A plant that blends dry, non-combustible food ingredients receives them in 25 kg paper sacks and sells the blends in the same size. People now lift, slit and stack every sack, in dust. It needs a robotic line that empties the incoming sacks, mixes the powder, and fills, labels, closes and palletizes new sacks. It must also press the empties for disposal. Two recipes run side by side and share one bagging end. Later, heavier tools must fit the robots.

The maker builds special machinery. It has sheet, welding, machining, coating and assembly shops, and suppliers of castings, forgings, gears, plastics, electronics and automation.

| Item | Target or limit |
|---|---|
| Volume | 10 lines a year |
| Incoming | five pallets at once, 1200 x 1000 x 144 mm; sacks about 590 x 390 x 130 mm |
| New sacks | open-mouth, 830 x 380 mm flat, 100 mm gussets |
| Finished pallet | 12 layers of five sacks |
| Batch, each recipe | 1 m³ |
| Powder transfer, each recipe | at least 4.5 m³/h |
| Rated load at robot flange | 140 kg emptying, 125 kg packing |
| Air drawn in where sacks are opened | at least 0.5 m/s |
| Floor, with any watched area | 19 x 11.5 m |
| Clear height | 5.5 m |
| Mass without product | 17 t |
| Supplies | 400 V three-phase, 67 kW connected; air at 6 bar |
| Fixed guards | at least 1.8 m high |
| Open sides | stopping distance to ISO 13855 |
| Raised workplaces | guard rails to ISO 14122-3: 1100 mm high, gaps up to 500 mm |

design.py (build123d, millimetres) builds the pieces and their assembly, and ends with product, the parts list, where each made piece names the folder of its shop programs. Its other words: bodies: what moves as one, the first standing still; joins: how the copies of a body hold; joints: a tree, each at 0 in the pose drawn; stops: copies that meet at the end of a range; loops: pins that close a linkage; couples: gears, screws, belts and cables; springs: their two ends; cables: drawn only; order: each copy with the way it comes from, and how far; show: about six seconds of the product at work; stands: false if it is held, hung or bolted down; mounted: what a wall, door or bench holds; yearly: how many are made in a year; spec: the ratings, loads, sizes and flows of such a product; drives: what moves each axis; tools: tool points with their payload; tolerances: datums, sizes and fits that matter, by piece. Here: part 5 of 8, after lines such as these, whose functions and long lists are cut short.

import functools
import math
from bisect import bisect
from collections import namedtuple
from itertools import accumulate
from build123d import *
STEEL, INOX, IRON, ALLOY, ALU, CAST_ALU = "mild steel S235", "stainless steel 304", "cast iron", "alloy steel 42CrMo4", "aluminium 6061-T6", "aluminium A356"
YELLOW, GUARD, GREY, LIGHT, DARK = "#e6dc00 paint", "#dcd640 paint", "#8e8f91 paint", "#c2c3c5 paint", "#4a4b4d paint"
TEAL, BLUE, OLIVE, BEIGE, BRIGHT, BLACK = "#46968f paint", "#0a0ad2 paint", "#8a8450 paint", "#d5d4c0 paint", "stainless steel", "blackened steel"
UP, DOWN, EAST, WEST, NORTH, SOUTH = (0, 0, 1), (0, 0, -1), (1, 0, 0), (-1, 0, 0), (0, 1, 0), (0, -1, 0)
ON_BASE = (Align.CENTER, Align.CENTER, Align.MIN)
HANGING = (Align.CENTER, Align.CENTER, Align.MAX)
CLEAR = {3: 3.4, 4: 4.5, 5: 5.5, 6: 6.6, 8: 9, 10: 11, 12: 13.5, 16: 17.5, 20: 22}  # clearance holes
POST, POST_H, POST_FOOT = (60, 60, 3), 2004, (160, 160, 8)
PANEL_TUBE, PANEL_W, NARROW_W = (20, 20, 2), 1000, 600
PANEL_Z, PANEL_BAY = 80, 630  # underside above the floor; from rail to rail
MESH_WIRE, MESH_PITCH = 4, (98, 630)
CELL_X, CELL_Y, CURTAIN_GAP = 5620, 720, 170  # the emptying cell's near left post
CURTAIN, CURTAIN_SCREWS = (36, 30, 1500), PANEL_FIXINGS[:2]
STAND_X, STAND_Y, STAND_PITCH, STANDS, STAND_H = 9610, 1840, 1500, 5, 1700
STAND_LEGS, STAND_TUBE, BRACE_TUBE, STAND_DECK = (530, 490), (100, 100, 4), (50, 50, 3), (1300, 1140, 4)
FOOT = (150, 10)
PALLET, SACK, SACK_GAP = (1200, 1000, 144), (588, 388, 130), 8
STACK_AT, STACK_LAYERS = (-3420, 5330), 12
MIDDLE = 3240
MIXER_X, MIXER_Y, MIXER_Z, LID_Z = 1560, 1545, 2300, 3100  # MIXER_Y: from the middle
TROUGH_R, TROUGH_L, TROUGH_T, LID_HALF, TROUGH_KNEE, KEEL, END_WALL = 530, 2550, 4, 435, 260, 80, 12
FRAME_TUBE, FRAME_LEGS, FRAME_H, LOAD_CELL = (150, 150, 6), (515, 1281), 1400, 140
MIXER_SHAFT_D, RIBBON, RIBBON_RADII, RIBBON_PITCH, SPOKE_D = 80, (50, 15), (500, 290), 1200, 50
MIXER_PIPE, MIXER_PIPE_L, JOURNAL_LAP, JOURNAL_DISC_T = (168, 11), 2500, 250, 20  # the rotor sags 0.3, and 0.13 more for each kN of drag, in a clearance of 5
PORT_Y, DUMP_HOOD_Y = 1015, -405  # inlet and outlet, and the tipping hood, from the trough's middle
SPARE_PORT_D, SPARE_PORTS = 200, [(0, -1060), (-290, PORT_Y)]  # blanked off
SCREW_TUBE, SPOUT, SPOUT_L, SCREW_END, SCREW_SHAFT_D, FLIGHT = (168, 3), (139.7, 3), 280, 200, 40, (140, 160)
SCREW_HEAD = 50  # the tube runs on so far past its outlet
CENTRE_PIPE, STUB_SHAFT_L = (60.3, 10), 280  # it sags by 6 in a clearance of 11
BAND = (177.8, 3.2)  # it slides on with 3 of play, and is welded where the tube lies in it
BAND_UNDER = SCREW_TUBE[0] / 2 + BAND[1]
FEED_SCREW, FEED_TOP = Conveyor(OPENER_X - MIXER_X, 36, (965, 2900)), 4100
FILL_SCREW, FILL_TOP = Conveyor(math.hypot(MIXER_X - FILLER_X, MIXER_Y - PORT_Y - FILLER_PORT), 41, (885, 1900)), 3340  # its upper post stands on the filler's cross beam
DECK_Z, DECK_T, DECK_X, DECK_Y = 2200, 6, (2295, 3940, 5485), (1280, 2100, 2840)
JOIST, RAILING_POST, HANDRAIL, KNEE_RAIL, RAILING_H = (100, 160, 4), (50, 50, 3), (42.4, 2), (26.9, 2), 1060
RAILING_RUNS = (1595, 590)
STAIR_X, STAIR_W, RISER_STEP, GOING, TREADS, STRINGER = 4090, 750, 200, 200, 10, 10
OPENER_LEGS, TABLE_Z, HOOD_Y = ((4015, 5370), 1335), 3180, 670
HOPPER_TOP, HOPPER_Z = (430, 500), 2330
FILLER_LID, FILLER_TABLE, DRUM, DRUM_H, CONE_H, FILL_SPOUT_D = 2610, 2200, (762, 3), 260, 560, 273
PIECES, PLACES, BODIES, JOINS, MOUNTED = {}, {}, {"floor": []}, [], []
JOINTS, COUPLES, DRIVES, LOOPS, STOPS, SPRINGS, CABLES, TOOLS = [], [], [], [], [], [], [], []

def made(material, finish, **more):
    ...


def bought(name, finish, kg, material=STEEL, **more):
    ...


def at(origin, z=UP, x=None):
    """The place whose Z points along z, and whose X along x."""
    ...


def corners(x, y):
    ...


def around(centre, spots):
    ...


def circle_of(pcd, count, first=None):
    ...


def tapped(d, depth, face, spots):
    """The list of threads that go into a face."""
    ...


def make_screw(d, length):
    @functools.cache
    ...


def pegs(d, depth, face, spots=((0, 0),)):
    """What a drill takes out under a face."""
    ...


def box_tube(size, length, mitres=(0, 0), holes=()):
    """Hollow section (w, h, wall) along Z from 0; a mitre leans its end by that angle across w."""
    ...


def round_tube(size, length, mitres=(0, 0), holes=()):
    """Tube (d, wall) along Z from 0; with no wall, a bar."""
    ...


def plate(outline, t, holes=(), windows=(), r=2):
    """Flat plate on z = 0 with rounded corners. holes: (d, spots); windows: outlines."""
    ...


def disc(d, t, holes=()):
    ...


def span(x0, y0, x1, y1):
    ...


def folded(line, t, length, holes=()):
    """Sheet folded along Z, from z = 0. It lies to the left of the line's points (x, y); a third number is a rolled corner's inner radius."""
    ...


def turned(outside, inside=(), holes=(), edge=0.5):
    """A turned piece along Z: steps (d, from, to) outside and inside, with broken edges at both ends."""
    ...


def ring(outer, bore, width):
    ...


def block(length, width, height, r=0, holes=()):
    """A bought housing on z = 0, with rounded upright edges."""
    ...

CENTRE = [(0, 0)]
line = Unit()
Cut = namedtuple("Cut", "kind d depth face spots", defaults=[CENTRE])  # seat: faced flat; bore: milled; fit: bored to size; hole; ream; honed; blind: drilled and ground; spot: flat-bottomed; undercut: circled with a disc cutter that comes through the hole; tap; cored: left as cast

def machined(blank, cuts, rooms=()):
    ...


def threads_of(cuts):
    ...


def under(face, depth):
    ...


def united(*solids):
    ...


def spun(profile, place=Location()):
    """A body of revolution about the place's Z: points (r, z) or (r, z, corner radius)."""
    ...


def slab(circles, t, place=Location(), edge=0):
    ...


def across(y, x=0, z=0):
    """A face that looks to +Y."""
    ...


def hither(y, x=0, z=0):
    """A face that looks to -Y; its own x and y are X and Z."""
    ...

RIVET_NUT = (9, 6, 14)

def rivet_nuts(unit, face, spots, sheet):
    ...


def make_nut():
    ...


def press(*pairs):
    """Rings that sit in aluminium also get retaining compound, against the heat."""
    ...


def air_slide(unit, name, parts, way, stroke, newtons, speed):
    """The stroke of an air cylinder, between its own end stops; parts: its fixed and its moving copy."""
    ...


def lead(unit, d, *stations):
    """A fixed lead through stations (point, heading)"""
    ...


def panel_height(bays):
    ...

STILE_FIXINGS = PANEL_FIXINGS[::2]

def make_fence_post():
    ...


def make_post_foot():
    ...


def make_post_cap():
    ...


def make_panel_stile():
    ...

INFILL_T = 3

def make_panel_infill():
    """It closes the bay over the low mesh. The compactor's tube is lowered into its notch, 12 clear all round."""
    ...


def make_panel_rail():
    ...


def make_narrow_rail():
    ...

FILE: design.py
def mesh(width, bays):
    """A mat of welded wire that laps half-way over the frame; one upright wire in four and one cross wire in six is drawn, square, and weighed"""
    w, h = width - PANEL_TUBE[0], bays * PANEL_BAY
    across, up = round(w / MESH_PITCH[0]), round(h / MESH_PITCH[1])
    with BuildPart() as mat:
        with BuildSketch():
            Rectangle(w + MESH_WIRE, h + MESH_WIRE)
            with GridLocations(w / across, h / up, across, up):
                Rectangle(w / across - MESH_WIRE, h / up - MESH_WIRE, mode=Mode.SUBTRACT)
        extrude(amount=MESH_WIRE)
    return mat.part


@bought("welded wire mesh 25 x 105 x 4, mat 984 x 1894", GUARD, 2.5)
def make_panel_mesh():
    return mesh(PANEL_W, 3)


@bought("welded wire mesh 25 x 105 x 4, mat 584 x 1894", GUARD, 1.5)
def make_narrow_mesh():
    return mesh(NARROW_W, 3)


@bought("welded wire mesh 25 x 105 x 4, mat 984 x 1264", GUARD, 1.7)
def make_low_mesh():
    return mesh(PANEL_W, 2)


SENSOR_GRIP = 20


def sensor_holes(depth, face, spots):
    return pegs(CLEAR[6], depth, face, spots) + pegs(11, depth - SENSOR_GRIP, face, spots)


@bought("safety light curtain bar, type 4, 1500 high, 24 V 5 W", "black plastic", 2.2, ALU)
def make_light_curtain():
    return block(*CURTAIN, 4, sensor_holes(CURTAIN[0], at((CURTAIN[0] / 2, 0, 0), EAST), CURTAIN_SCREWS))


DEVICE_PLATE, DEVICE_SCREWS = (156, 70, 6), [(-66, 0), (66, 0)]


def flanged_device(*solids):
    return united(block(*DEVICE_PLATE, 6, pegs(CLEAR[6], DEVICE_PLATE[2], Pos(0, 0, DEVICE_PLATE[2]), DEVICE_SCREWS)), *solids)


@made(STEEL, GUARD, threads=tapped(6, DEVICE_PLATE[2], Pos(0, 0, DEVICE_PLATE[2]), DEVICE_SCREWS))
def make_device_plate():
    return plate(corners(DEVICE_PLATE[0] / 2, DEVICE_PLATE[1] / 2), DEVICE_PLATE[2], [(6, DEVICE_SCREWS)], r=6)


@bought("safety laser scanner, type 3, 9 m field over 275 degrees, 24 V 7 W", GUARD, 1.2, ALU)
def make_area_scanner():
    return flanged_device(block(110, 70, 62, 4), spun([(0, -36), (54, -36), (54, 44), (40, 44), (48, 95), (48, 108), (0, 108)], at((0, 0, 62), NORTH)))


@bought("two-channel stop button and reset key in a housing, 24 V", GUARD, 0.3, "PC")
def make_stop_station():
    return flanged_device(block(72, 130, 56, 8), Pos(0, 28) * turned([(22, 56, 70), (40, 70, 84)]), Pos(0, -32) * turned([(28, 56, 68)]))


def device(unit, make, on):
    """A bought unit on a plate that is welded to the unit's face."""
    unit.put(make_device_plate, on=on, travel=100)
    unit.put(make, Pos(0, 0, DEVICE_PLATE[2]), travel=100)
    unit.screws(6, 20, Pos(0, 0, 2 * DEVICE_PLATE[2]), DEVICE_SCREWS)

@functools.cache
def fence_post(x, y):
    """Sets a post, unless one stands there; gives it."""
    unit = line.moved(Pos(x, y))
    post = unit.put(make_fence_post, Pos(0, 0, POST_FOOT[2]), unit.anchor(make_post_foot))
    unit.put(make_post_cap, Pos(0, 0, POST_FOOT[2] + POST_H), post, how="press")
    return post


Panel = namedtuple("Panel", "width bays stile rail mat")
FULL_PANEL = Panel(PANEL_W, 3, make_panel_stile, make_panel_rail, make_panel_mesh)
NARROW_PANEL = Panel(NARROW_W, 3, make_panel_stile, make_narrow_rail, make_narrow_mesh)
LOW_PANEL = Panel(PANEL_W, 2, make_panel_stile, make_panel_rail, make_low_mesh)


def fence_panel(unit, place, kind):
    """Welds a panel and lowers it into its place; gives its stiles."""
    panel, tube = unit.aside(place), PANEL_TUBE[0]
    stiles = [panel.put(kind.stile, Pos(s, 0)) for s in (tube / 2, kind.width - tube / 2)]
    for k in range(kind.bays + 1):
        rail = panel.put(kind.rail, at((tube, 0, tube / 2 + k * PANEL_BAY), EAST), stiles, SOUTH)
    panel.put(kind.mat, at((kind.width / 2, tube / 2, panel_height(kind.bays) / 2), NORTH), stiles, NORTH)
    if kind is LOW_PANEL:
        panel.put(make_panel_infill, hither(tube / 2 + INFILL_T), [*stiles, rail], NORTH)
    unit.take(panel, UP, 2100)
    return stiles


def fence_run(x, y, heading, kinds):
    """Panels and their far posts, from the post at x, y."""
    tube = PANEL_TUBE[0]
    for kind in kinds:
        place = Pos(x, y, PANEL_Z) * Rot(0, 0, heading) * Pos(POST[0] / 2, 0)
        rivet_nuts(line, place * at((0, 0, 0), EAST), STILE_FIXINGS, fence_post(x, y))
        x, y, _ = map(round, (place * Pos(kind.width + POST[0] / 2, 0)).position)
        rivet_nuts(line, place * at((kind.width, 0, 0), WEST, SOUTH), STILE_FIXINGS, fence_post(x, y))
        fence_panel(line, place, kind)
        for face, out in ((at((tube, 0, 0), EAST), 40), (at((kind.width - tube, 0, 0), WEST, SOUTH), -40)):
            line.moved(place).step([line.add(make_screw(6, 30), place * face * Pos(*spot)) for spot in STILE_FIXINGS], [(out, 0, 0), (0, -60, 0)])
    return x, y


SCANNER, STOP_STATION = (make_area_scanner, 230, 35), (make_stop_station, 1350, 65)  # with its height


def post_device(kind, post, facing, free):
    """Its lead runs down the post's free side."""
    make, z, gland = kind
    seat = line.moved(at((*post, z), facing, Vector(UP).cross(Vector(facing))) * Pos(0, 0, POST[0] / 2))
    device(seat, make, fence_post(*post))
    lead(seat, 6, ((0, -gland, 12), SOUTH), ((40 * free, -gland - 60, 8), SOUTH), ((34 * free, -gland - 120, -10), SOUTH), ((34 * free, 20 - z, -10), SOUTH))


def fences():
    full, narrow, low = [FULL_PANEL], [NARROW_PANEL], [LOW_PANEL]
    for heading, bays, inward, free in ((180, 5, NORTH, 1), (90, 6, WEST, -1)):
        end = fence_run(0, 0, heading, bays * full + narrow)
        for kind in (SCANNER, STOP_STATION):
            post_device(kind, end, inward, free)
    by_cabinet = fence_run(CELL_X, CELL_Y, 0, low + 2 * full)
    front = fence_run(*by_cabinet, 0, 2 * full)
    post_device(STOP_STATION, by_cabinet, SOUTH, -1)
    post_device(SCANNER, front, NORTH, -1)
    back = fence_run(*fence_run(CELL_X, CELL_Y, 90, 8 * full), 0, 5 * full)
    for (x, y), turn in ((front, 90), (back, -90)):
        unit = line.moved(Pos(x + CURTAIN_GAP, y, PANEL_Z) * Rot(0, 0, turn) * Pos(POST[0] / 2, 0))
        rivet_nuts(unit, at((0, 0, 0), EAST), CURTAIN_SCREWS, fence_post(x + CURTAIN_GAP, y))
        unit.put(make_light_curtain, Pos(CURTAIN[0] / 2, 0), way=EAST)
        unit.screws(6, 30, at((SENSOR_GRIP, 0, 0), EAST), CURTAIN_SCREWS, 80)
        lead(unit, 5, ((CURTAIN[0] / 2, 0, 0), DOWN), ((90, 0, 4 - PANEL_Z), EAST))


# ---------------------------------------------------------------- pallet stands
STAND_LEG_H = STAND_H - FOOT[1] - STAND_DECK[2]


FOOT_SCREWS = corners(60, 60)


@made(STEEL, GREY)
def make_foot_plate():
    return plate(corners(FOOT[0] / 2, FOOT[0] / 2), FOOT[1], [(CLEAR[10], FOOT_SCREWS)], r=8)


@made(STEEL, GREY)
def make_stand_leg():
    return box_tube(STAND_TUBE, STAND_LEG_H)


SHORT_BRACE_L = 2 * STAND_LEGS[1] - STAND_TUBE[0]


@made(STEEL, GREY)
def make_stand_long_brace():
    return box_tube(BRACE_TUBE, 2 * STAND_LEGS[0] - STAND_TUBE[0])


@made(STEEL, GREY)
def make_short_brace():
    """Stands, mixer frames, magazine and bag marker all use it."""
    return box_tube(BRACE_TUBE, SHORT_BRACE_L)


SENSOR, SENSOR_SCREWS = (150, 50, 50), [(-55, 0), (55, 0)]
SENSOR_SEAT = at((-538, 0, STAND_DECK[0] - 235), NORTH, UP)


@made(STEEL, LIGHT)
def make_stand_deck():
    length, width, t = STAND_DECK
    return folded([(width / 2, -70), (width / 2, 0), (-width / 2, 0), (-width / 2, -70)], t, length, pegs(RIVET_NUT[0], t, SENSOR_SEAT, SENSOR_SCREWS))


@bought("photoelectric pallet sensor in a guard block, 24 V 1 W", "black plastic", 0.4, "ABS")
def make_pallet_sensor():
    return block(*SENSOR, 6, sensor_holes(SENSOR[2], Pos(0, 0, SENSOR[2]), SENSOR_SCREWS))


@bought("sensor junction box with bus node, 24 V 2 W", DARK, 0.5, "PC")
def make_junction_box():
    return flanged_device(block(110, 150, 55, 8))


@bought("block pallet EPAL 3, 1200 x 1000", "#8f8560 paint", 29, "pine", prop=True)
def make_pallet():
    length, width, height = PALLET
    with BuildPart() as pallet:
        with GridLocations(0, (width - 145) / 2, 1, 3):
            Box(length, 145, 22, align=ON_BASE)
        with Locations((0, 0, 22)), GridLocations((length - 145) / 2, (width - 145) / 2, 3, 3):
            Box(145, 145, 78, align=ON_BASE)
        with Locations((0, 0, 100)), GridLocations((length - 145) / 2, 0, 3, 1):
            Box(145, width, 22, align=ON_BASE)
        with Locations((0, 0, height)), GridLocations(0, (width - 120) / 6, 1, 7):
            Box(length, 120, 22, align=HANGING)
    return pallet.part


@bought("filled 25 kg sack", "white plastic", 25, "PP", prop=True)
def make_sack():
    with BuildPart() as sack:
        for plane, (a, b), mode in ((Plane.XY, SACK[:2], Mode.ADD), (Plane.XZ, SACK[::2], Mode.INTERSECT), (Plane.YZ, SACK[1:], Mode.INTERSECT)):
            with BuildSketch(Plane((0, 0, SACK[2] / 2), plane.x_dir, plane.z_dir)):
                RectangleRounded(a, b, 45)
            extrude(amount=SACK[0], both=True, mode=mode)
    return sack.part


def load_pallet(unit, pallet, layers):
    """Five sacks a layer, three across and two along; every other layer is turned round."""
    long, wide = SACK[0] + SACK_GAP, SACK[1] + SACK_GAP
    pattern = [Pos(k * wide, -wide / 2) * Rot(0, 0, 90) for k in (-1, 0, 1)] + [Pos(k * long / 2, long / 2) for k in (-1, 1)]
    under = [[pallet]] * 5
    for k in range(layers):
        s = [unit.put(make_sack, Pos(0, 0, PALLET[2] + k * SACK[2]) * Rot(0, 0, 180 * k) * place, below, how="rests") for place, below in zip(pattern, under)]
        under = [[s[4], s[2]], [s[3], s[4], s[1]], [s[3], s[0]], [s[2], s[1]], [s[0], s[1]]]


def stands():
    x, y = STAND_LEGS
    half = STAND_TUBE[0] / 2
    for k in range(STANDS):
        unit = line.moved(Pos(STAND_X, STAND_Y + k * STAND_PITCH))
        legs = [unit.put(make_stand_leg, Pos(*spot, FOOT[1]), unit.anchor(make_foot_plate, Pos(*spot))) for spot in corners(x, y)]
        box = hither(-y - BRACE_TUBE[0] / 2, 310, 940)
        for z in (250, 900, STAND_H - STAND_DECK[2] - BRACE_TUBE[0] / 2):
            brace = unit.put(make_stand_long_brace, at((half - x, -y, z), EAST), legs[:2], SOUTH)
            unit.put(make_stand_long_brace, at((half - x, y, z), EAST), legs[2:], NORTH)
            if z == 900:
                device(unit.moved(box), make_junction_box, brace)
            else:
                unit.put(make_short_brace, at((x, half - y, z), NORTH), legs[1:3], EAST)
                unit.put(make_short_brace, at((-x, half - y, z), NORTH), legs[::3], WEST)
        place = at((-STAND_DECK[0] / 2, 0, STAND_H), EAST)
        deck = unit.put(make_stand_deck, place, legs)
        rivet_nuts(unit, place * SENSOR_SEAT, SENSOR_SCREWS, deck)
        unit.put(make_pallet_sensor, place * SENSOR_SEAT)
        unit.screws(6, 30, place * SENSOR_SEAT * Pos(0, 0, SENSOR_GRIP), SENSOR_SCREWS, 80)
        lead(unit, 5, ((place * SENSOR_SEAT * Pos(SENSOR[0] / 2, 0, 20)).position, EAST), ((STAND_DECK[0] / 2 + 25, -y, STAND_H - 10), DOWN), ((x + half + 6, -y - half - 6, STAND_H - 250), DOWN), ((box * Pos(0, 75, 30)).position, DOWN))
        lead(unit, 5, ((box * Pos(0, -75, 30)).position, DOWN), ((x, -y - half - 6, 600), DOWN), ((x, -y - half - 6, 14), DOWN))
        top = unit.moved(Pos(0, 0, STAND_H))
        load_pallet(top, top.put(make_pallet, on=deck, how="rests"), 1)
    stack = line.moved(Pos(*STACK_AT) * Rot(0, 0, 90))
    load_pallet(stack, stack.anchor(make_pallet), STACK_LAYERS)  # the pallet only lies on the floor


# ---------------------------------------------------------------- ribbon mixers: the drive is at -Y
@made(STEEL, GREY)
def make_large_foot_plate():
    return plate(corners(125, 125), FOOT[1], [(CLEAR[16], corners(98, 98))], r=15)


FRAME_TUBE_L = FRAME_H - FOOT[1] - FRAME_TUBE[1]  # of legs and cross beams


@made(STEEL, LIGHT)
def make_mixer_frame_tube():
    return box_tube(FRAME_TUBE, FRAME_TUBE_L)


@made(STEEL, GREY)
def make_mixer_long_brace():
    return box_tube(FRAME_TUBE, 2 * FRAME_LEGS[1] - FRAME_TUBE[0])


@made(STEEL, LIGHT)
def make_frame_gusset():
    return plate([(0, 0), (120, 0), (38, 38), (0, 120)], 6)


CELL_SCREWS = [(0, -45), (0, 45)]  # a full batch puts 1100 kg on each cell at the drive end


@bought("weigh module 2000 kg with weld-on base, tapped top plate and exchangeable cell", "steel", 6, threads=tapped(10, 25, Pos(0, 0, LOAD_CELL), CELL_SCREWS))
def make_load_cell():
    return united(block(120, 120, 15, 6), turned([(70, 15, LOAD_CELL - 25)], edge=0), Pos(0, 0, LOAD_CELL - 25) * block(120, 120, 25, 6, pegs(10, 25, Pos(0, 0, 25), CELL_SCREWS)))


SOLE_Z = FRAME_H + LOAD_CELL + 10 - MIXER_Z
TROUGH_OUT, TROUGH_TOP = TROUGH_R + TROUGH_T, LID_Z - MIXER_Z - 4
LAP_ANGLE = 9  # each side is rolled about the shaft, 5 clear of the ribbon, and runs out at this slope onto the keel
TROUGH_CORNER = TROUGH_OUT * math.tan(math.radians(45 - LAP_ANGLE / 2))
TROUGH_LINE = [(-LID_HALF, TROUGH_TOP), (-TROUGH_OUT, TROUGH_KNEE), (-TROUGH_OUT, -TROUGH_CORNER, TROUGH_R), ((TROUGH_R - TROUGH_CORNER) / math.tan(math.radians(LAP_ANGLE)) - TROUGH_OUT, -TROUGH_R)]
WALL_RIM = 42
WALL_SCREWS = circle_of(2 * TROUGH_OUT + WALL_RIM + 4, 12, 180)[:7] + [(side * x, y) for x, y in ((557, 250), (511, 510), (465, 760)) for side in (-1, 1)]
OUTLET, DOOR, DOOR_SCREWS = (106, 120), (480, 200), [(x, y) for x in range(-440, 441, 220) for y in (-182, 182)] + [(-455, 0), (455, 0)]
DOOR_OPENING, DOOR_FRAME_T, DOOR_GASKET_T, DOOR_T = (DOOR[0] - 50, DOOR[1] - 36), 10, 3, 8
DOOR_FACES = [at((-(LID_HALF + TROUGH_OUT) / 2, (TROUGH_TOP + TROUGH_KNEE) / 2, TROUGH_L * k), (TROUGH_KNEE - TROUGH_TOP, TROUGH_OUT - LID_HALF, 0), UP) for k in (0.25, 0.75)]


@made(INOX, TEAL)
def make_mixer_sole():
    return plate(corners(585, 60), 10, [(CLEAR[10], around((side * FRAME_LEGS[0], 0), CELL_SCREWS)) for side in (-1, 1)])


def trough_outline(rim, bottom):
    half = [(TROUGH_OUT + rim, bottom), (TROUGH_OUT + rim, TROUGH_KNEE), (LID_HALF + rim, TROUGH_TOP)]
    return half + [(-x, y) for x, y in half[::-1]]


def end_wall(*holes):
    return plate(trough_outline(WALL_RIM, SOLE_Z), END_WALL, [(MIXER_SHAFT_D + 4, CENTRE), *holes])


@made(INOX, TEAL)
def make_mixer_drive_wall():
    """It is screwed on over food-grade sealant, and the rotor is drawn out this way."""
    return end_wall((CLEAR[10], WALL_SCREWS))


@made(INOX, BRIGHT, threads=tapped(10, END_WALL, Pos(0, 0, END_WALL), WALL_SCREWS))
def make_trough_flange():
    with BuildPart() as flange:
        with BuildSketch():
            for rim, mode in ((WALL_RIM, Mode.ADD), (0.1, Mode.SUBTRACT)):
                Polygon(*trough_outline(rim, 0), align=None, mode=mode)
                Circle(TROUGH_OUT + rim, mode=mode)
            with Locations((0, -TROUGH_OUT)):
                Rectangle(2 * KEEL + 1, 20, align=(Align.CENTER, Align.MIN), mode=Mode.SUBTRACT)
            with Locations(*WALL_SCREWS):
                Circle(5, mode=Mode.SUBTRACT)
        extrude(amount=END_WALL)
    return flange.part


@made(INOX, BRIGHT)
def make_mixer_end_wall():
    return end_wall()


@made(INOX, BRIGHT)
def make_trough_side():
    return folded(TROUGH_LINE, TROUGH_T, TROUGH_L, [face * Pos(0, 0, -8) * block(2 * DOOR_OPENING[0], 2 * DOOR_OPENING[1], 10, 30) for face in DOOR_FACES])


@made(INOX, BRIGHT, threads=tapped(8, DOOR_FRAME_T, Pos(0, 0, DOOR_FRAME_T), DOOR_SCREWS))
def make_mixer_door_frame():
    return plate(corners(*DOOR), DOOR_FRAME_T, [(8, DOOR_SCREWS)], [corners(*DOOR_OPENING)], 30)


@made("silicone", "white plastic")
def make_mixer_door_gasket():
    return plate(corners(*DOOR), DOOR_GASKET_T, [(CLEAR[8], DOOR_SCREWS)], [corners(*DOOR_OPENING)], 30)  # the screws squeeze it by 0.4; drawn free


@made(INOX, BRIGHT)
def make_trough_keel():
    return plate(corners(KEEL, TROUGH_L / 2), TROUGH_T, windows=[around((0, PORT_Y), corners(OUTLET[0] / 2, OUTLET[1] / 2))])


@made(INOX, BRIGHT)
def make_mixer_door():
    return plate(corners(*DOOR), DOOR_T, [(CLEAR[8], DOOR_SCREWS)], r=30)


@made(INOX, BRIGHT)
def make_mixer_lid():
    return plate(corners(LID_HALF + WALL_RIM, TROUGH_L / 2 + END_WALL), 4, [(300, [(0, PORT_Y)]), (SPARE_PORT_D, SPARE_PORTS)], [around((x, DUMP_HOOD_Y + y), corners(95, 10)) for x in (-105, 105) for y in range(-210, 211, 30)])  # slots of 20 keep hands from the ribbons


RIB_TUBE_L = 500  # across the lid, between the side doors, and over the closer's lane


@made(INOX, BRIGHT)
def make_rib_tube():
    return box_tube(BRACE_TUBE, RIB_TUBE_L)


@made(INOX, BRIGHT)
def make_port_cover():
    return disc(SPARE_PORT_D + 30, 4, [])


STACK, STACK_H, STACK_NECK_H, STACK_FLANGE_T = (324, 3), 505, 130, 10
STACK_SCREWS, STACK_TAPS = (circle_of(STACK[0] + 40, 6, first) for first in (15, -15))  # the two flanges are alike, and face each other


@made(INOX, BRIGHT)
def make_inlet_stack():
    return round_tube(STACK, STACK_NECK_H)


STACK_LID_T, STACK_LID_R = 3, 12
STACK_LID = [(SPOUT[0] / 2 - 3, 0), (106, 0), (106, 115), (STACK[0] / 2 - 3, 115), (STACK[0] / 2 - 3, STACK_H - 2 * STACK_NECK_H)]  # its inside, from the top down


@made(INOX, BRIGHT)
def make_stack_lid():
    (hole, _), _, (neck, step), _, (skirt, depth) = STACK_LID
    t, r = STACK_LID_T, STACK_LID_R
    inside = [(hole, 0), (neck, 0, r), (neck, step, r + t), (skirt, step, r), (skirt, depth)]
    return united(spun(inside + [(skirt + t, depth), (skirt + t, step - t, r + t), (neck + t, step - t, r), (neck + t, -t, r + t), (hole, -t)]))


@made(INOX, BRIGHT, threads=tapped(8, STACK_FLANGE_T, Pos(0, 0, STACK_FLANGE_T), STACK_TAPS))
def make_stack_flange():
    return disc(STACK[0] + 70, STACK_FLANGE_T, [(STACK[0] + 0.2, CENTRE), (CLEAR[8], STACK_SCREWS), (8, STACK_TAPS)])


STUB_L = 150


@made(INOX, BRIGHT)
def make_inlet_stub():
    return round_tube(SPOUT, STUB_L)


# The tipping hood stands on the lid with its round back to -X and its sloping door to the platform.
DUMP_HALF, DUMP_BACK, DUMP_FRONT, DUMP_SILL, DUMP_RIDGE, DUMP_H = 330, -400, 440, 110, 60, 490


@made(INOX, BRIGHT)
def make_tipping_hood():
    outline = [(DUMP_FRONT, DUMP_HALF), (DUMP_BACK, DUMP_HALF, 290), (DUMP_BACK, -DUMP_HALF, 290), (DUMP_FRONT, -DUMP_HALF)]
    slope = Solid.extrude(Face(Wire.make_polygon([(DUMP_FRONT, -400, DUMP_SILL), (DUMP_FRONT + 9, -400, DUMP_H + 9), (DUMP_RIDGE, -400, DUMP_H)])), (0, 800, 0))
    return folded(outline, 3, DUMP_H, [slope])


@made(INOX, BRIGHT)
def make_tipping_hood_roof():
    return machined(slab([(DUMP_RIDGE - 6, DUMP_HALF - 3, 3), (DUMP_BACK + 293, DUMP_HALF - 293, 293), (DUMP_BACK + 293, 293 - DUMP_HALF, 293), (DUMP_RIDGE - 6, 3 - DUMP_HALF, 3)], 3), [Cut("hole", SPOUT[0] - 6, 3, Pos(-150, 0, 3))])


@made(INOX, BRIGHT)
def make_tipping_hood_flange():
    half = [(DUMP_FRONT - 10, DUMP_HALF + 70), (DUMP_BACK + 170, DUMP_HALF + 70), (DUMP_BACK - 70, 160)]
    room = slab([(DUMP_FRONT, DUMP_HALF - 3, 3.1), (DUMP_BACK + 293, DUMP_HALF - 293, 293.1), (DUMP_BACK + 293, 293 - DUMP_HALF, 293.1), (DUMP_FRONT, 3 - DUMP_HALF, 3.1)], 4)
    return machined(plate(half + [(x, -y) for x, y in half[::-1]], 4, r=20), [], [room])


@bought("self-adhesive rubber buffer 50 x 15", "black rubber", 0.035, "rubber EPDM")
def make_rubber_buffer():
    return turned([(50, 0, 15)], edge=2)


@made(INOX, BRIGHT)
def make_tipping_hood_door():
    return folded([(DUMP_RIDGE, DUMP_H), (DUMP_FRONT + 2, DUMP_SILL - 2), (DUMP_FRONT + 2, 2)], 3, 2 * DUMP_HALF)


@bought("weld-on bow handle 160", GUARD, 0.25, INOX)
def make_lid_handle():
    return united(Pos(0, 0, 32) * block(160, 16, 10, 4), *(Pos(x, 0) * block(12, 12, 32) for x in (-70, 70)))


GLAND = [(150, 0, 62)], [(MIXER_SHAFT_D + 2, 0, 8), (MIXER_SHAFT_D + 24, 8, 62)]
GLAND_FOLLOWER = [(MIXER_SHAFT_D + 23.6, -12, 0), (150, 0, 12)], [(MIXER_SHAFT_D + 2, -12, 12)]
GLAND_SCREWS, PACKING = circle_of(127, 2, 0), 12
GLAND_CUTS, FOLLOWER_CUTS = [Cut("tap", 10, 24, Pos(0, 0, 62), GLAND_SCREWS)], [Cut("hole", CLEAR[10], 12, Pos(0, 0, 12), GLAND_SCREWS)]


@made(INOX, BRIGHT, threads=threads_of(GLAND_CUTS))
def make_gland_box():
    return machined(turned(*GLAND), GLAND_CUTS)


@made(INOX, BRIGHT)
def make_gland_follower():
    return machined(turned(*GLAND_FOLLOWER), FOLLOWER_CUTS)


@bought("braided PTFE packing ring 80x104x12", "white plastic", 0.06, "PTFE")
def make_packing_ring():
    return ring(MIXER_SHAFT_D + 24, MIXER_SHAFT_D + 0.1, PACKING)


BRACKET, PILLOW_H, PILLOW_Z, PILLOW_SCREWS = (300, 150, 10), 88.9, 190, [(-116, 0), (116, 0)]
GEAR_MOTOR_Z, GEAR_MOTOR_H, DRIVE_SHELF = 390, 250, (250, 540, 8)
# The gear motor rides on the shaft, clear of the shelf. Its torque arm's pin bears sideways in a slot (16 kN at a loaded start) and is free up, down and along the shaft
TORQUE_R, TORQUE_T, TORQUE_HALF, TORQUE_GAP, TORQUE_PIN_D, GEARBOX_HALF = 370, 20, 90, 10, 40, 135
SHELF_DROP = GEAR_MOTOR_H + TORQUE_GAP


@made(INOX, TEAL)
def make_bearing_bracket():
    return box_tube(BRACKET, 240, holes=pegs(CLEAR[20], BRACKET[2], across(BRACKET[1] / 2, 0, PILLOW_Z), PILLOW_SCREWS))


@bought("pillow block bearing UCP216, bore 80", DARK, 7, IRON)
def make_pillow_block():
    housing = united(turned([(170, -30, 30)]), across(-PILLOW_H) * block(292, 78, 35, 8, pegs(CLEAR[20], 35, Pos(0, 0, 35), PILLOW_SCREWS)))
    return machined(housing, [], [turned([(110.1, -40, -15.05), (130.1, -15.05, 15.05), (110.1, 15.05, 40)], edge=0)])


@bought("pillow block bearing UCP216, bore 80", "steel", 2.4)
def make_pillow_block_insert():
    return turned([(110, -40, -15), (130, -15, 15), (110, 15, 40)], [(MIXER_SHAFT_D, -40, 40)])


MIXER_DRIVE = "shaft-mounted bevel gear motor 400 V 11 kW 30 rpm, hollow shaft 80 with shrink disc, torque arm with rubber-bushed pin"


@bought(MIXER_DRIVE, BLUE, 285, IRON)
def make_mixer_gear_motor():
    case = slab([(-200, 40 - GEAR_MOTOR_H, 40), (200, 40 - GEAR_MOTOR_H, 40), (170, 170, 70), (0, 250, 130), (-170, 170, 70)], 2 * GEARBOX_HALF, Pos(0, 0, -GEARBOX_HALF), 20)
    motor = spun([(0, 340), (125, 340), (125, 420), (175, 420), (175, 450), (150, 460), (150, 850), (168, 860), (168, 1110, 40), (0, 1110)], across(0))
    fins = [across(470) * Rot(0, 0, turn) * block(330, 8, 370) for turn in range(0, 180, 15)]
    root, pin = TORQUE_R - GEAR_MOTOR_H + 30, Pos(0, -TORQUE_R, -GEARBOX_HALF)
    torque_arm = [slab([(0, 0, 42), (TORQUE_HALF - 10, root, 10), (10 - TORQUE_HALF, root, 10)], 2 * TORQUE_T, pin), *pegs(TORQUE_PIN_D, TORQUE_T + 2 * TORQUE_GAP, pin)]
    return machined(united(case, motor, *fins, across(530, 215) * block(150, 170, 190, 15), *torque_arm), [Cut("bore", 120.1, 2 * GEARBOX_HALF, Pos(0, 0, GEARBOX_HALF))])


@bought(MIXER_DRIVE, BLACK, 15)
def make_mixer_drive_sleeve():
    return turned([(140, -140, -135.1), (120, -135.1, 135.1), (140, 135.1, 150)], [(MIXER_SHAFT_D, -140, 150)])


SHAFT_ENDS = (TROUGH_L / 2 + END_WALL + PILLOW_Z + 45, TROUGH_L / 2 + END_WALL + GEAR_MOTOR_Z + 150)


JOURNAL_L, INNER_DISC_Z = SHAFT_ENDS[1] - MIXER_PIPE_L / 2 + JOURNAL_LAP, 15  # the disc at a journal's inner end is plug-welded through the pipe's wall
SPOKE_FOOT, SPOKES_A_TURN, INNER_CHORD = 74, 4, 46  # each spoke is welded into a hole in the pipe's wall
SPOKE_STATIONS = [k / SPOKES_A_TURN for k in range(-SPOKES_A_TURN, SPOKES_A_TURN + 1)]
INNER_SPOKES, OUTER_SPOKES = ([Rot(0, 0, first + hand * 360 * k) * at((SPOKE_FOOT, 0, k * RIBBON_PITCH), EAST) for k in SPOKE_STATIONS] for first, hand in ((90, -1), (0, 1)))
SPOKE_HOLES = [Cut("hole", SPOKE_D + 0.2, 2 * MIXER_PIPE[1], Pos(0, 0, MIXER_PIPE_L / 2) * under(place, SPOKE_FOOT - MIXER_PIPE[0] / 2)) for place in INNER_SPOKES + OUTER_SPOKES]
PLUG_WELDS = [Cut("hole", 20, 2 * MIXER_PIPE[1], Rot(0, 0, turn) * across(MIXER_PIPE[0] / 2, 0, MIXER_PIPE_L / 2), [(0, side * (end - JOURNAL_L + INNER_DISC_Z + JOURNAL_DISC_T / 2)) for side, end in zip((1, -1), SHAFT_ENDS)])
              for turn in range(45, 360, 90)]


@made(INOX, BRIGHT)
def make_mixer_shaft():
    return machined(round_tube(MIXER_PIPE, MIXER_PIPE_L), SPOKE_HOLES + PLUG_WELDS)


@made(INOX, BRIGHT)
def make_mixer_journal():
    """It is welded into two discs, and these into the pipe; both journals are then ground in line."""
    return round_tube((MIXER_SHAFT_D, 0), JOURNAL_L)


@made(INOX, BRIGHT)
def make_journal_disc():
    return disc(MIXER_PIPE[0] - 2 * MIXER_PIPE[1] - 0.3, JOURNAL_DISC_T, [(MIXER_SHAFT_D + 0.3, CENTRE)])


def spoke_bar(radius, chord=SPOKE_D):
    """It butts under the inner edge of the ribbon of that radius, which crosses its end on that chord."""
    return round_tube((SPOKE_D, 0), round(math.sqrt((radius - RIBBON[0] / 2) ** 2 - (chord / 2) ** 2), 1) - SPOKE_FOOT)


@made(INOX, BRIGHT)
def make_ribbon_spoke():
    return spoke_bar(RIBBON_RADII[0])


@made(INOX, BRIGHT)
def make_inner_spoke():
    return spoke_bar(RIBBON_RADII[1], INNER_CHORD)


def ribbon(radius, turns, left):
    """Flat bar, rolled on edge."""
    path = Edge.make_helix(RIBBON_PITCH, turns * RIBBON_PITCH, radius, lefthand=left)
    with BuildPart() as part:
        with BuildSketch(Plane(path @ 0, x_dir=EAST, z_dir=NORTH)):
            Rectangle(*RIBBON)
        sweep(path=path, is_frenet=True)
    return part.part


@made(INOX, BRIGHT)
def make_outer_ribbon():
    return ribbon(RIBBON_RADII[0], 1, False)


@made(INOX, BRIGHT)
def make_inner_ribbon():
    return ribbon(RIBBON_RADII[1], 2, True)


VALVE_H = 240


SLIDE_VALVE = "slide valve with air cylinder 40 x 130, 6 bar, and 24 V pilot, weld stub 106 x 120, outlet 140"
GATE, GATE_Z, GATE_ROD, GATE_PISTON = (130, 6), -65.5, (12, 345), (40, 15)  # the gate is drawn shut, and opens by its own width


@bought(SLIDE_VALVE, "aluminium", 7.8, INOX)
def make_outlet_valve():
    (width, t), (rod, reach), (bore, piston) = GATE, GATE_ROD, GATE_PISTON
    parts = [Pos(0, 0, -40) * block(OUTLET[0] + 12, OUTLET[1] + 12, 40, 8), Pos(0, -110, -90) * block(200, 420, 50, 10), *pegs(48, 260, across(-320, 0, GATE_Z)), *pegs(SPOUT[0], VALVE_H - 90, Pos(0, 0, -90))]
    rooms = [Pos(0, -width / 2, GATE_Z - t / 2 - 0.05) * block(width + 0.1, 2 * width, t + 0.1), *pegs(rod + 0.1, reach - width / 2, across(-width / 2, 0, GATE_Z)), *pegs(bore + 0.1, width + piston + 4, across(2 - reach, 0, GATE_Z))]
    return machined(united(*parts), [Cut("bore", 98, VALVE_H + 5, Pos(0, 0, 5))], rooms)


@bought(SLIDE_VALVE, BRIGHT, 1.2, INOX)
def make_outlet_gate():
    (width, t), (rod, reach), (bore, piston) = GATE, GATE_ROD, GATE_PISTON
    return united(Pos(0, 0, -t / 2) * block(width, width, t), hither(0) * turned([(rod, width / 2, reach), (bore, reach, reach + piston)], edge=0))

def mixer(number, side):
    unit = line.moved(Pos(MIXER_X, MIDDLE + side * MIXER_Y) * Rot(0, 0, 90 + 90 * side))
    (x, y), half, rotor = FRAME_LEGS, FRAME_TUBE[0] / 2, f"mixer {number}"
    legs = [unit.put(make_mixer_frame_tube, Pos(*spot, FOOT[1]), unit.anchor(make_large_foot_plate, Pos(*spot))) for spot in corners(x, y)]
    for s, ends, sides in ((-1, legs[:2], legs[::3]), (1, legs[2:], legs[1:3])):
        way_in = [(-s * 160, 0, 0), (0, -2 * y - 200, 0)] if s == side else (s, 0, 0)  # beside the fill screw's post it comes in lengthwise
        unit.put(make_mixer_long_brace, at((s * x, half - y, 620), NORTH), sides, way_in)
        brace = unit.put(make_short_brace, at((half - x, s * y, 220), EAST), ends, (0, s, 0), travel=150)
        beam = unit.put(make_mixer_frame_tube, at((-FRAME_TUBE_L / 2, s * y, FRAME_H - half), EAST), ends)
        for k, leg in zip((s, -s), ends):
            for z, bar in ((FRAME_H - 2 * half, beam), (220 - BRACE_TUBE[0] / 2, brace)):
                unit.put(make_frame_gusset, at((k * (x - half), s * y + 3 * k, z), (0, -k, 0), (-k, 0, 0)), [leg, bar], (0, s, 0), travel=100)
            unit.put(make_load_cell, Pos(k * x, s * y, FRAME_H), beam)
            lead(unit, 5, ((k * x, s * (y - 35), FRAME_H + 70), (0, -s, 0)), ((k * x, s * (y - half - 15), FRAME_H), DOWN), ((k * x, s * (y - half - 5), 700), DOWN))

    vessel = unit.aside(hither(0, 0, MIXER_Z))
    keel, halves = vessel.put(make_trough_keel, across(-TROUGH_OUT)), [vessel.moved(Rot(0, turn, 0) * Pos(0, 0, -TROUGH_L / 2)) for turn in (0, 180)]
    trough = [shell.put(make_trough_side, on=keel, way=WEST) for shell in halves]
    part = vessel.aside(body=rotor)
    shaft, journals = part.put(make_mixer_shaft, Pos(0, 0, -MIXER_PIPE_L / 2)), {}
    for reach, turn in zip(SHAFT_ENDS, (180, 0)):
        plug = part.aside(Rot(0, turn, 0))
        journals[turn] = plug.put(make_mixer_journal, Pos(0, 0, reach - JOURNAL_L))
        for z in (reach - JOURNAL_L + INNER_DISC_Z, MIXER_PIPE_L / 2 - JOURNAL_DISC_T - 8):
            plug.put(make_journal_disc, Pos(0, 0, z), [journals[turn], shaft], travel=900)
        part.moved(Rot(0, turn, 0)).take(plug, UP, 600)
    part.put(make_inner_ribbon, Pos(0, 0, -RIBBON_PITCH) * Rot(0, 0, 90), [part.moved(place).put(make_inner_spoke, on=shaft) for place in INNER_SPOKES], travel=2600)
    spokes = [part.moved(place).put(make_ribbon_spoke, on=shaft) for place in OUTER_SPOKES]
    for z, arms in ((-RIBBON_PITCH, spokes[:SPOKES_A_TURN + 1]), (0, spokes[SPOKES_A_TURN:])):
        part.put(make_outer_ribbon, Pos(0, 0, z), arms, travel=2600)
    vessel.take(part, UP, 3400)
    flange = vessel.put(make_trough_flange, Pos(0, 0, TROUGH_L / 2 - END_WALL), [*trough, keel], travel=700)
    for make, turn in ((make_mixer_drive_wall, 0), (make_mixer_end_wall, 180)):
        end = vessel.moved(Rot(0, turn, 0) * Pos(0, 0, TROUGH_L / 2 + END_WALL))
        wall = end.put(make, Pos(0, 0, -END_WALL), [*trough, keel] * bool(turn), travel=600)
        end.put(make_mixer_sole, across(SOLE_Z - 10, 0, -END_WALL / 2), wall, SOUTH)
        end.put(make_gland_box, on=wall, travel=600)
        end.put(make_bearing_bracket, Pos(0, -PILLOW_H - BRACKET[1] / 2), wall)
        if not turn:
            shelf = end.put(make_drive_shelf, Pos(0, -SHELF_DROP), wall)
            end.put(make_reaction_plate, Pos(0, -TORQUE_R, GEAR_MOTOR_Z - GEARBOX_HALF - TORQUE_GAP - TORQUE_T), shelf, travel=400)
            for s in (-330, 322):
                end.put(make_wall_rib, at((s, 0, 0), EAST), wall)
            end.screws(10, 30, Location(), [spot for spot in WALL_SCREWS if abs(spot[0]) > DRIVE_SHELF[0]], 600)
            end.step([end.add(make_screw(10, 30), Pos(*spot)) for spot in WALL_SCREWS if abs(spot[0]) < DRIVE_SHELF[0]], [(0, 0, 100), (0, -400, 0)])
        for k in range(4):
            end.put(make_packing_ring, Pos(0, 0, 8 + k * PACKING), travel=600)
        end.put(make_gland_follower, Pos(0, 0, 20 + 4 * PACKING), travel=600)
        end.screws(10, 30, Pos(0, 0, 32 + 4 * PACKING), GLAND_SCREWS)
        pillow = [end.add(make_pillow_block, Pos(0, 0, PILLOW_Z)), end.add(make_pillow_block_insert, Pos(0, 0, PILLOW_Z), rotor)]
        end.step(pillow, UP, 600)
        end.screws(20, 70, across(35 - PILLOW_H, 0, PILLOW_Z), PILLOW_SCREWS)
        end.step([end.add(make_nut, hither(-PILLOW_H - BRACKET[2], s, PILLOW_Z)) for s, _ in PILLOW_SCREWS], SOUTH, 30)
        press((pillow[1], journals[turn]))  # a slip fit, locked by the insert's set screws
        if not turn:
            motor = [end.add(make_mixer_gear_motor, Pos(0, 0, GEAR_MOTOR_Z)), end.add(make_mixer_drive_sleeve, Pos(0, 0, GEAR_MOTOR_Z), rotor)]
            end.step(motor, UP, 600)
            press((motor[1], journals[turn]))  # clamped by the shrink disc
            lead(end, 16, ((270, 530, GEAR_MOTOR_Z), SOUTH), ((400, -400, 110), SOUTH), ((400, 20 - MIXER_Z, 100), SOUTH))
    for door, sheet in [(shell.moved(face), sheet) for shell, sheet in zip(halves, trough) for face in DOOR_FACES]:
        door.put(make_mixer_door_frame, on=sheet)
        door.put(make_mixer_door_gasket, Pos(0, 0, DOOR_FRAME_T))
        door.put(make_mixer_door, Pos(0, 0, DOOR_FRAME_T + DOOR_GASKET_T))
        door.screws(8, 20, Pos(0, 0, DOOR_FRAME_T + DOOR_GASKET_T + DOOR_T), DOOR_SCREWS)
    for shell, sheet in zip(halves, trough):
        shell.moved(DOOR_FACES[0] * Pos(TROUGH_L / 4, 0)).put(make_rib_tube, across(-RIB_TUBE_L / 2, 0, BRACE_TUBE[0] / 2), sheet)
    valve = vessel.moved(across(-TROUGH_OUT, 0, -PORT_Y))
    gate = valve.moved(Pos(0, 0, GATE_Z))
    parts = [valve.add(make_outlet_valve), gate.add(make_outlet_gate, body=f"outlet gate {number}")]
    valve.step(parts, DOWN)
    JOINS.append([parts[0], keel, "weld"])
    air_slide(gate, f"outlet gate {number}", parts, SOUTH, GATE[0], 680, 300)
    to_floor(valve.point((100 * side, -280, -65)), WEST, 6)
    unit.take(vessel)
    for cell in corners(x, y):
        for spot in around(cell, CELL_SCREWS):
            unit.put(make_screw(10, 30), Pos(*spot, MIXER_Z + SOLE_Z), way=[(0, 0, 35), (cell[0], 0, 0)])
    vessel.hinge(rotor, "floor", rotor)
    DRIVES.append({"joint": rotor, "by": motor, "rated": 3300, "peak": 6000, "speed": 180, "brake": False})

    top = unit.moved(Pos(0, 0, LID_Z))
    lid = top.put(make_mixer_lid, Pos(0, 0, -4), [*trough, flange, wall])
    for s in (200, 420):
        top.put(make_rib_tube, at((-RIB_TUBE_L / 2, s, BRACE_TUBE[0] / 2), EAST), lid)
    for spot in SPARE_PORTS:
        top.put(make_port_cover, Pos(*spot), lid)
    upper, lower = (top.moved(Pos(0, PORT_Y, STACK_NECK_H) * Rot(turn, 0, 0)) for turn in (0, 180))
    lower.put(make_stack_flange, on=top.put(make_inlet_stack, Pos(0, PORT_Y), lid), way=DOWN)
    stack = upper.put(make_inlet_stack, on=upper.put(make_stack_flange))
    for fit in (upper.screws, lower.flange_screws):
        fit(8, 20, Pos(0, 0, STACK_FLANGE_T), STACK_SCREWS)
    top.put(make_inlet_stub, Pos(0, PORT_Y, STACK_H + STACK_LID_T), top.put(make_stack_lid, at((0, PORT_Y, STACK_H), DOWN), stack))
    hood = top.moved(Pos(0, DUMP_HOOD_Y) * Rot(0, 0, 90 + 90 * side))
    shell = hood.put(make_tipping_hood, on=lid)
    hood.put(make_tipping_hood_flange, Pos(0, 0, DUMP_SILL - 10), shell, travel=500)
    roof = hood.put(make_tipping_hood_roof, Pos(0, 0, DUMP_H), shell)
    hood.put(make_inlet_stub, Pos(-150, 0, DUMP_H + 3), roof)  # the vent
    lifted = hood.moved(body=f"tipping door {number}")
    door = lifted.put(make_tipping_hood_door, hither(DUMP_HALF))
    lifted.put(make_lid_handle, at((DUMP_FRONT - 40, 0, DUMP_SILL + 40), (1, 0, 1)) * Pos(0, 0, 3), door)
    for s in (-220, 220):
        lifted.moved(at((DUMP_RIDGE + 80, s, DUMP_H - 80), (1, 0, 1))).put(make_rubber_buffer, Pos(0, 0, 3), door, how="glue")
    knuckle = at((DUMP_RIDGE + 11 * math.sqrt(2) - 15, 0, DUMP_H + 15), SOUTH, UP)
    pair = [hood.add(make_hinge_pin, knuckle), lifted.add(make_hinge_leaf, knuckle * Rot(0, 0, -45))]
    hood.step(pair)
    JOINS.extend([a, b, "weld"] for a, b in zip(pair, (roof, door)))
    hood.hinge(lifted.body, "floor", lifted.body, knuckle.position, SOUTH, range=[0, 135], holds_by=pair)
    STOPS.append({"joint": lifted.body, "at": 0, "between": [door, shell]})


@made(INOX, TEAL)
def make_drive_shelf():
    half, length, t = DRIVE_SHELF
    slope = Solid.extrude(Face(Wire.make_polygon([(-300, -401, 40), (-300, -90, length + 1), (-300, -401, length + 1)])), (600, 0, 0))
    notch = across(-t, 0, length) * block(2 * (TORQUE_HALF + TORQUE_GAP), 2 * (length - GEAR_MOTOR_Z + GEARBOX_HALF + TORQUE_GAP), t, 8)
    return folded([(half, -400), (half, 0), (-half, 0), (-half, -400)], t, length, [slope, notch])


@made(INOX, TEAL)
def make_reaction_plate():
    half, _, t = DRIVE_SHELF
    top = TORQUE_R - SHELF_DROP - t
    jaw = TORQUE_PIN_D / 2 + 0.1
    side = [(jaw, 32), (jaw, -45), (half - t, -45), (half - t, top - 20), (half - t - 20, top)]
    return plate(side + [(-x, y) for x, y in side[::-1]], TORQUE_T, r=10)


@made(INOX, TEAL)
def make_wall_rib():
    return plate([(SOLE_Z + 20, 0), (650, 0), (650, 30), (0, 230), (-250, 230), (SOLE_Z + 20, 40)], 8)


# ---------------------------------------------------------------- screw conveyors: Z runs up the tube from its lower end, X is its upper side
FLANGE_SCREWS, FLANGE_T = corners(88, 88), 10


def screw_length(conveyor):
    return round(conveyor.run / math.cos(math.radians(conveyor.slope))) + SCREW_END + SCREW_HEAD


def ports(conveyor):
    """Inlet and outlet: both plumb, with Z pointing out of the tube."""
    lean = Rot(0, 90 - conveyor.slope, 0)
    return Pos(0, 0, SCREW_END) * lean, Pos(0, 0, SCREW_END + conveyor.run / math.cos(math.radians(conveyor.slope))) * Rot(0, 180, 0) * lean


def port_cuts(conveyor):
    return [Cut("hole", 133, 150, port * Pos(0, 0, 180)) for port in ports(conveyor)]


def saddle_cuts(conveyor):
    return [Cut("hole", SCREW_TUBE[0], 280, Rot(0, conveyor.slope - 90, 0) * Pos(0, 0, 190))]


@made(INOX, BRIGHT)
def make_feed_screw_tube():
    return machined(round_tube(SCREW_TUBE, screw_length(FEED_SCREW)), port_cuts(FEED_SCREW))


@made(INOX, BRIGHT)
def make_fill_screw_tube():
    return machined(round_tube(SCREW_TUBE, screw_length(FILL_SCREW)), port_cuts(FILL_SCREW))


@bought("weld-on spout 140 for a 168 screw tube at 36 degrees", BRIGHT, 1.9, INOX)
def make_feed_screw_spout():
    return machined(round_tube(SPOUT, SPOUT_L), saddle_cuts(FEED_SCREW))


@bought("weld-on spout 140 for a 168 screw tube at 41 degrees", BRIGHT, 1.9, INOX)
def make_fill_screw_spout():
    return machined(round_tube(SPOUT, SPOUT_L), saddle_cuts(FILL_SCREW))


@made(INOX, BRIGHT, threads=tapped(10, FLANGE_T, Pos(0, 0, FLANGE_T), FLANGE_SCREWS))
def make_conveyor_flange():
    return plate(corners(108, 108), FLANGE_T, [(10, FLANGE_SCREWS), (160, CENTRE)], r=20)


@made(INOX, BRIGHT)
def make_feed_screw_shaft():
    return round_tube(CENTRE_PIPE, screw_length(FEED_SCREW))


@made(INOX, BRIGHT)
def make_fill_screw_shaft():
    return round_tube(CENTRE_PIPE, screw_length(FILL_SCREW))


@made(INOX, BRIGHT)
def make_screw_stub_shaft():
    return round_tube((SCREW_SHAFT_D, 0), STUB_SHAFT_L)


def flight(outer, bore, pitch, length, t=4, steps=10):
    """Right-hand helicoid flighting in so many flat steps a turn"""
    radii = (bore / 2 / math.cos(math.pi / steps), outer / 2)
    section = [(radii[0], 0), (radii[1], 0), (radii[1], t), (radii[0], t)]
    rows = [[(r * math.cos(math.tau * k / steps), r * math.sin(math.tau * k / steps), z + pitch * k / steps) for r, z in section] for k in range(int(steps * length / pitch) + 1)]
    facets = [rows[0], rows[-1]]
    for a, b in zip(rows, rows[1:]):
        facets += [(a[0], a[1], b[1]), (a[0], b[1], b[0]), (a[3], b[2], a[2]), (a[3], b[3], b[2]), (a[1], a[2], b[2], b[1]), (a[0], b[0], b[3], a[3])]
    return united(Solid(Shell([Face(Wire.make_polygon(points)) for points in facets])))


@bought("helicoid flighting 140 x 60.3, pitch 160, 4.2 m", BRIGHT, 11.6, INOX)
def make_feed_screw_flight():
    return flight(FLIGHT[0], CENTRE_PIPE[0], FLIGHT[1], screw_length(FEED_SCREW) - 120)


@bought("helicoid flighting 140 x 60.3, pitch 160, 3.6 m", BRIGHT, 10.1, INOX)
def make_fill_screw_flight():
    return flight(FLIGHT[0], CENTRE_PIPE[0], FLIGHT[1], screw_length(FILL_SCREW) - 120)


def square_flange():
    return block(216, 216, 14, 20, pegs(CLEAR[10], 14, Pos(0, 0, 14), FLANGE_SCREWS))


SCREW_DRIVE, SCREW_BEARING = "flanged worm gear motor 400 V 2.2 kW, hollow shaft 40 with shrink disc and seal", "sealed flange bearing, bore 40"


def worm_gear_motor(sleeve_d):
    motor = spun([(0, 0), (60, 0), (60, 130), (92, 135), (92, 430, 25), (0, 430)], across(0, 40, 125))
    return machined(united(square_flange(), turned([(190, 14, 180)], edge=8), motor), [Cut("bore", sleeve_d + 0.1, 230, Pos(0, 0, 230))])


@bought(SCREW_DRIVE, GREY, 42, IRON)
def make_screw_gear_motor():
    return worm_gear_motor(SCREW_SHAFT_D + 20)


@bought(SCREW_DRIVE, BLACK, 2.2)
def make_screw_drive_sleeve():
    return ring(60, SCREW_SHAFT_D, 170)


@bought(SCREW_BEARING, GREY, 4.5, IRON)
def make_screw_end_bearing():
    return machined(united(square_flange(), turned([(110, 10, 50)], edge=4)), [Cut("bore", 60.1, 50, Pos(0, 0, 50))])


@bought(SCREW_BEARING, "steel", 0.6)
def make_screw_bearing_insert():
    return ring(60, SCREW_SHAFT_D, 50)


def flanged_unit(unit, makes, body, shaft):
    pair = [unit.add(makes[0]), unit.add(makes[1], body=body)]
    unit.step(pair, UP, 200)
    unit.flange_screws(10, 30, Pos(0, 0, 14), FLANGE_SCREWS)
    press((pair[1], shaft))  # a slip fit, locked by the unit's shrink disc or set screws
    return pair


def rise(conveyor):
    return conveyor.run * math.tan(math.radians(conveyor.slope))


SLEEVE_GAPS = {FEED_SCREW: (HOPPER_Z - 4 - STUB_L - FEED_TOP + rise(FEED_SCREW) - SPOUT_L, FEED_TOP - SPOUT_L - LID_Z - STACK_H - STACK_LID_T - STUB_L),  # at the inlet, at the outlet
               FILL_SCREW: (MIXER_Z - TROUGH_OUT - VALVE_H - FILL_TOP + rise(FILL_SCREW) - SPOUT_L, FILL_TOP - SPOUT_L - FILLER_LID - 2 * STUB_L)}


BELLOWS_L = 245


@bought("flexible bellows sleeve 140 x 245", GREY, 0.5, "silicone")
def make_bellows_sleeve():
    r, crest, cuff = SPOUT[0] / 2, 94, 55
    inside, outside = [(r, 0), (r, cuff), (crest - 3, cuff + 18)], [(r + 3, 0), (r + 3, cuff - 2), (crest, cuff + 16)]
    flipped = lambda side: [(x, BELLOWS_L - z) for x, z in side]
    return united(spun(outside + flipped(outside)[::-1] + flipped(inside) + inside[::-1]))


@bought("worm drive hose clip 130-150", BRIGHT, 0.04, INOX)
def make_hose_clip():
    return united(ring(SPOUT[0] + 8, SPOUT[0] + 6, 12), Pos(SPOUT[0] / 2 + 9, 0) * block(11, 26, 12, 2))


@made(INOX, LIGHT)
def make_conveyor_band():
    return round_tube(BAND, 70)


def conveyor(name, size, top, heading, makes):
    """A conveyor whose outlet lies at top. Gives the bands by which it is carried."""
    make_tube, make_spout, make_shaft, make_flight = makes
    length, (inlet, outlet) = screw_length(size), ports(size)
    place = Pos(*top) * Rot(0, 0, heading) * Rot(0, size.slope - 90, 0) * Pos(0, 0, -outlet.position.Z)
    unit = line.aside(place)
    tube = unit.put(make_tube)
    bands = [unit.put(make_conveyor_band, Pos(BAND[0] / 2 - BAND_UNDER, 0, outlet.position.Z - run / math.cos(math.radians(size.slope)) - 35), tube, way, travel=2000) for run, way in zip(size.bands, (UP, DOWN))]
    ends = unit.moved(Rot(180, 0, 0)), unit.moved(Pos(0, 0, length))
    spouts = [unit.moved(port).put(make_spout, on=tube) for port in (inlet, outlet)]
    for end in ends:
        end.put(make_conveyor_flange, on=tube)
    auger = unit.aside(body=name)
    shaft = auger.put(make_shaft)
    auger.put(make_flight, Pos(0, 0, 20), shaft, travel=length + 100)
    stubs = [auger.put(make_screw_stub_shaft, Pos(0, 0, z), shaft, way) for z, way in ((-180, DOWN), (length + 60 - STUB_SHAFT_L, UP))]
    unit.take(auger, UP, length + 300)
    motor = flanged_unit(ends[0].moved(Pos(0, 0, FLANGE_T)), (make_screw_gear_motor, make_screw_drive_sleeve), name, stubs[0])
    flanged_unit(ends[1].moved(Pos(0, 0, FLANGE_T)), (make_screw_end_bearing, make_screw_bearing_insert), name, stubs[1])
    for port, spout, gap in zip((inlet, outlet), spouts, SLEEVE_GAPS[size]):
        mouth = unit.moved(port * Pos(0, 0, SPOUT_L - (BELLOWS_L - gap) / 2))
        hose = mouth.put(make_bellows_sleeve, on=spout, how="press")
        for z in (9, BELLOWS_L - 21):
            mouth.put(make_hose_clip, Pos(0, 0, z), hose, how="clamp", travel=500)
    unit.hinge(name, "floor", name, axis=DOWN)  # this way round the flight lifts: 2 litres a turn, 30% full, 5.4 m3/h at 150 rpm
    DRIVES.append({"joint": name, "by": motor, "rated": 130, "peak": 260, "speed": 900, "brake": False})
    to_floor(ends[0].point((40, 430, 125 + FLANGE_T)), ends[0].way(NORTH))
    return unit, bands


def to_floor(point, way, d=12):
    """A lead down to the floor duct."""
    x, y, _ = Vector(point) + 90 * Vector(way)
    lead(line, d, (point, way), ((x, y, point[2] - 150), DOWN), ((x, y, 6), DOWN))


# ---------------------------------------------------------------- platform, stairs and railings
JOIST_Z = DECK_Z - DECK_T - JOIST[1] / 2
JOIST_X = (DECK_X[0] + JOIST[0] / 2, DECK_X[1] - JOIST[0] / 2, DECK_X[2] - JOIST[0] / 2)
STAIR_ANGLE = math.degrees(math.atan2(RISER_STEP, GOING))
STAIR_POSTS = (60, 1010, 1960)
BOX_FIXING = [(0, 950)]
CLEAT, CLEAT_SCREWS = (60, 150), [(25, DECK_Z - 45), (25, DECK_Z - 125)]
LANDING_AT, OPENER_FOOT_SCREWS = (sum(DECK_X[1:]) / 2, sum(DECK_Y[:2]) / 2), [(0, 75), (0, 115)]
LANDING_SCREWS = [spot for x in OPENER_LEGS[0] for spot in around((x - LANDING_AT[0], OPENER_LEGS[1] - LANDING_AT[1]), OPENER_FOOT_SCREWS)]
KICK_H, KNEE_BEAM_Z, SCREW_NOTCH = 260, TABLE_Z - 430, (190, 55)


@made(STEEL, GREY)
def make_platform_leg():
    return box_tube(STAND_TUBE, JOIST_Z - JOIST[1] / 2 - FOOT[1])


@made(STEEL, GREY)
def make_long_joist():
    return box_tube(JOIST, 2 * DECK_Y[2])


@made(STEEL, GREY)
def make_edge_joist():
    return box_tube(JOIST, 2 * DECK_Y[1])


@made(STEEL, GREY)
def make_cross_joist():
    return box_tube(JOIST, JOIST_X[1] - JOIST_X[0] - JOIST[0])


@made(STEEL, "#e4e4e6 paint")
def make_deck_plate():
    return plate(corners((DECK_X[1] - DECK_X[0]) / 2, DECK_Y[2] / 4), DECK_T)


@made(STEEL, "#e4e4e6 paint", threads=tapped(8, DECK_T, Pos(0, 0, DECK_T), LANDING_SCREWS))
def make_landing_plate():
    return plate(corners((DECK_X[2] - DECK_X[1]) / 2, (DECK_Y[1] - DECK_Y[0]) / 2), DECK_T, [(8, LANDING_SCREWS)])


@made(STEEL, GUARD)
def make_deck_kick_plate():
    """With the opener's knee beam it closes the deck's edge, with gaps of 240 and 280 (ISO 14122-3)"""
    half, sill = SCREW_NOTCH[0] / 2, SCREW_NOTCH[1]
    notches = [spot for side in (1, -1) for spot in around((side * (MIXER_Y - PORT_Y), 0), [(half, KICK_H), (half, sill), (-half, sill), (-half, KICK_H)])]
    return plate([(-DECK_Y[0], KICK_H), (-DECK_Y[0], 0), (DECK_Y[0], 0), (DECK_Y[0], KICK_H), *notches], 4)


@made(STEEL, GREY)
def make_stair_cleat():
    return plate(span(0, DECK_Z - 10 - CLEAT[1], CLEAT[0], DECK_Z - 10), STRINGER, [(CLEAR[8], CLEAT_SCREWS)])


@made(STEEL, GREY, threads=tapped(8, STRINGER, Pos(0, 0, STRINGER), CLEAT_SCREWS))
def make_stair_stringer():
    run = TREADS * GOING
    return plate([(0, DECK_Z), (0, DECK_Z - 330), (run - 130, FOOT[1]), (run + 10, FOOT[1]), (run + 10, 240), (50, DECK_Z)], STRINGER, [(8, CLEAT_SCREWS)])


@made(STEEL, GREY)
def make_stair_tread():
    return folded([(GOING / 2, -40), (GOING / 2, 0), (-GOING / 2, 0), (-GOING / 2, -40)], 3, STAIR_W)


@made(STEEL, YELLOW)
def make_stair_post():
    return box_tube((40, 40, 3), RAILING_H + 160, (0, -STAIR_ANGLE))


STAIR_RAIL_L = round((STAIR_POSTS[2] + 110) / math.cos(math.radians(STAIR_ANGLE)))


@made(STEEL, YELLOW)
def make_stair_handrail():
    return round_tube(HANDRAIL, STAIR_RAIL_L)


@made(STEEL, YELLOW)
def make_stair_knee_rail():
    return round_tube(KNEE_RAIL, STAIR_RAIL_L - 130)


@made(STEEL, YELLOW)
def make_railing_post():
    return box_tube(RAILING_POST, RAILING_H, holes=[peg for d, depth in ((CLEAR[8], RAILING_POST[0]), (14, RAILING_POST[2])) for peg in pegs(d, depth, hither(-RAILING_POST[0] / 2), BOX_FIXING)])


@made(STEEL, YELLOW)
def make_long_handrail():
    return round_tube(HANDRAIL, RAILING_RUNS[0] + RAILING_POST[0])


@made(STEEL, YELLOW)
def make_short_handrail():
    return round_tube(HANDRAIL, RAILING_RUNS[1] + RAILING_POST[0])
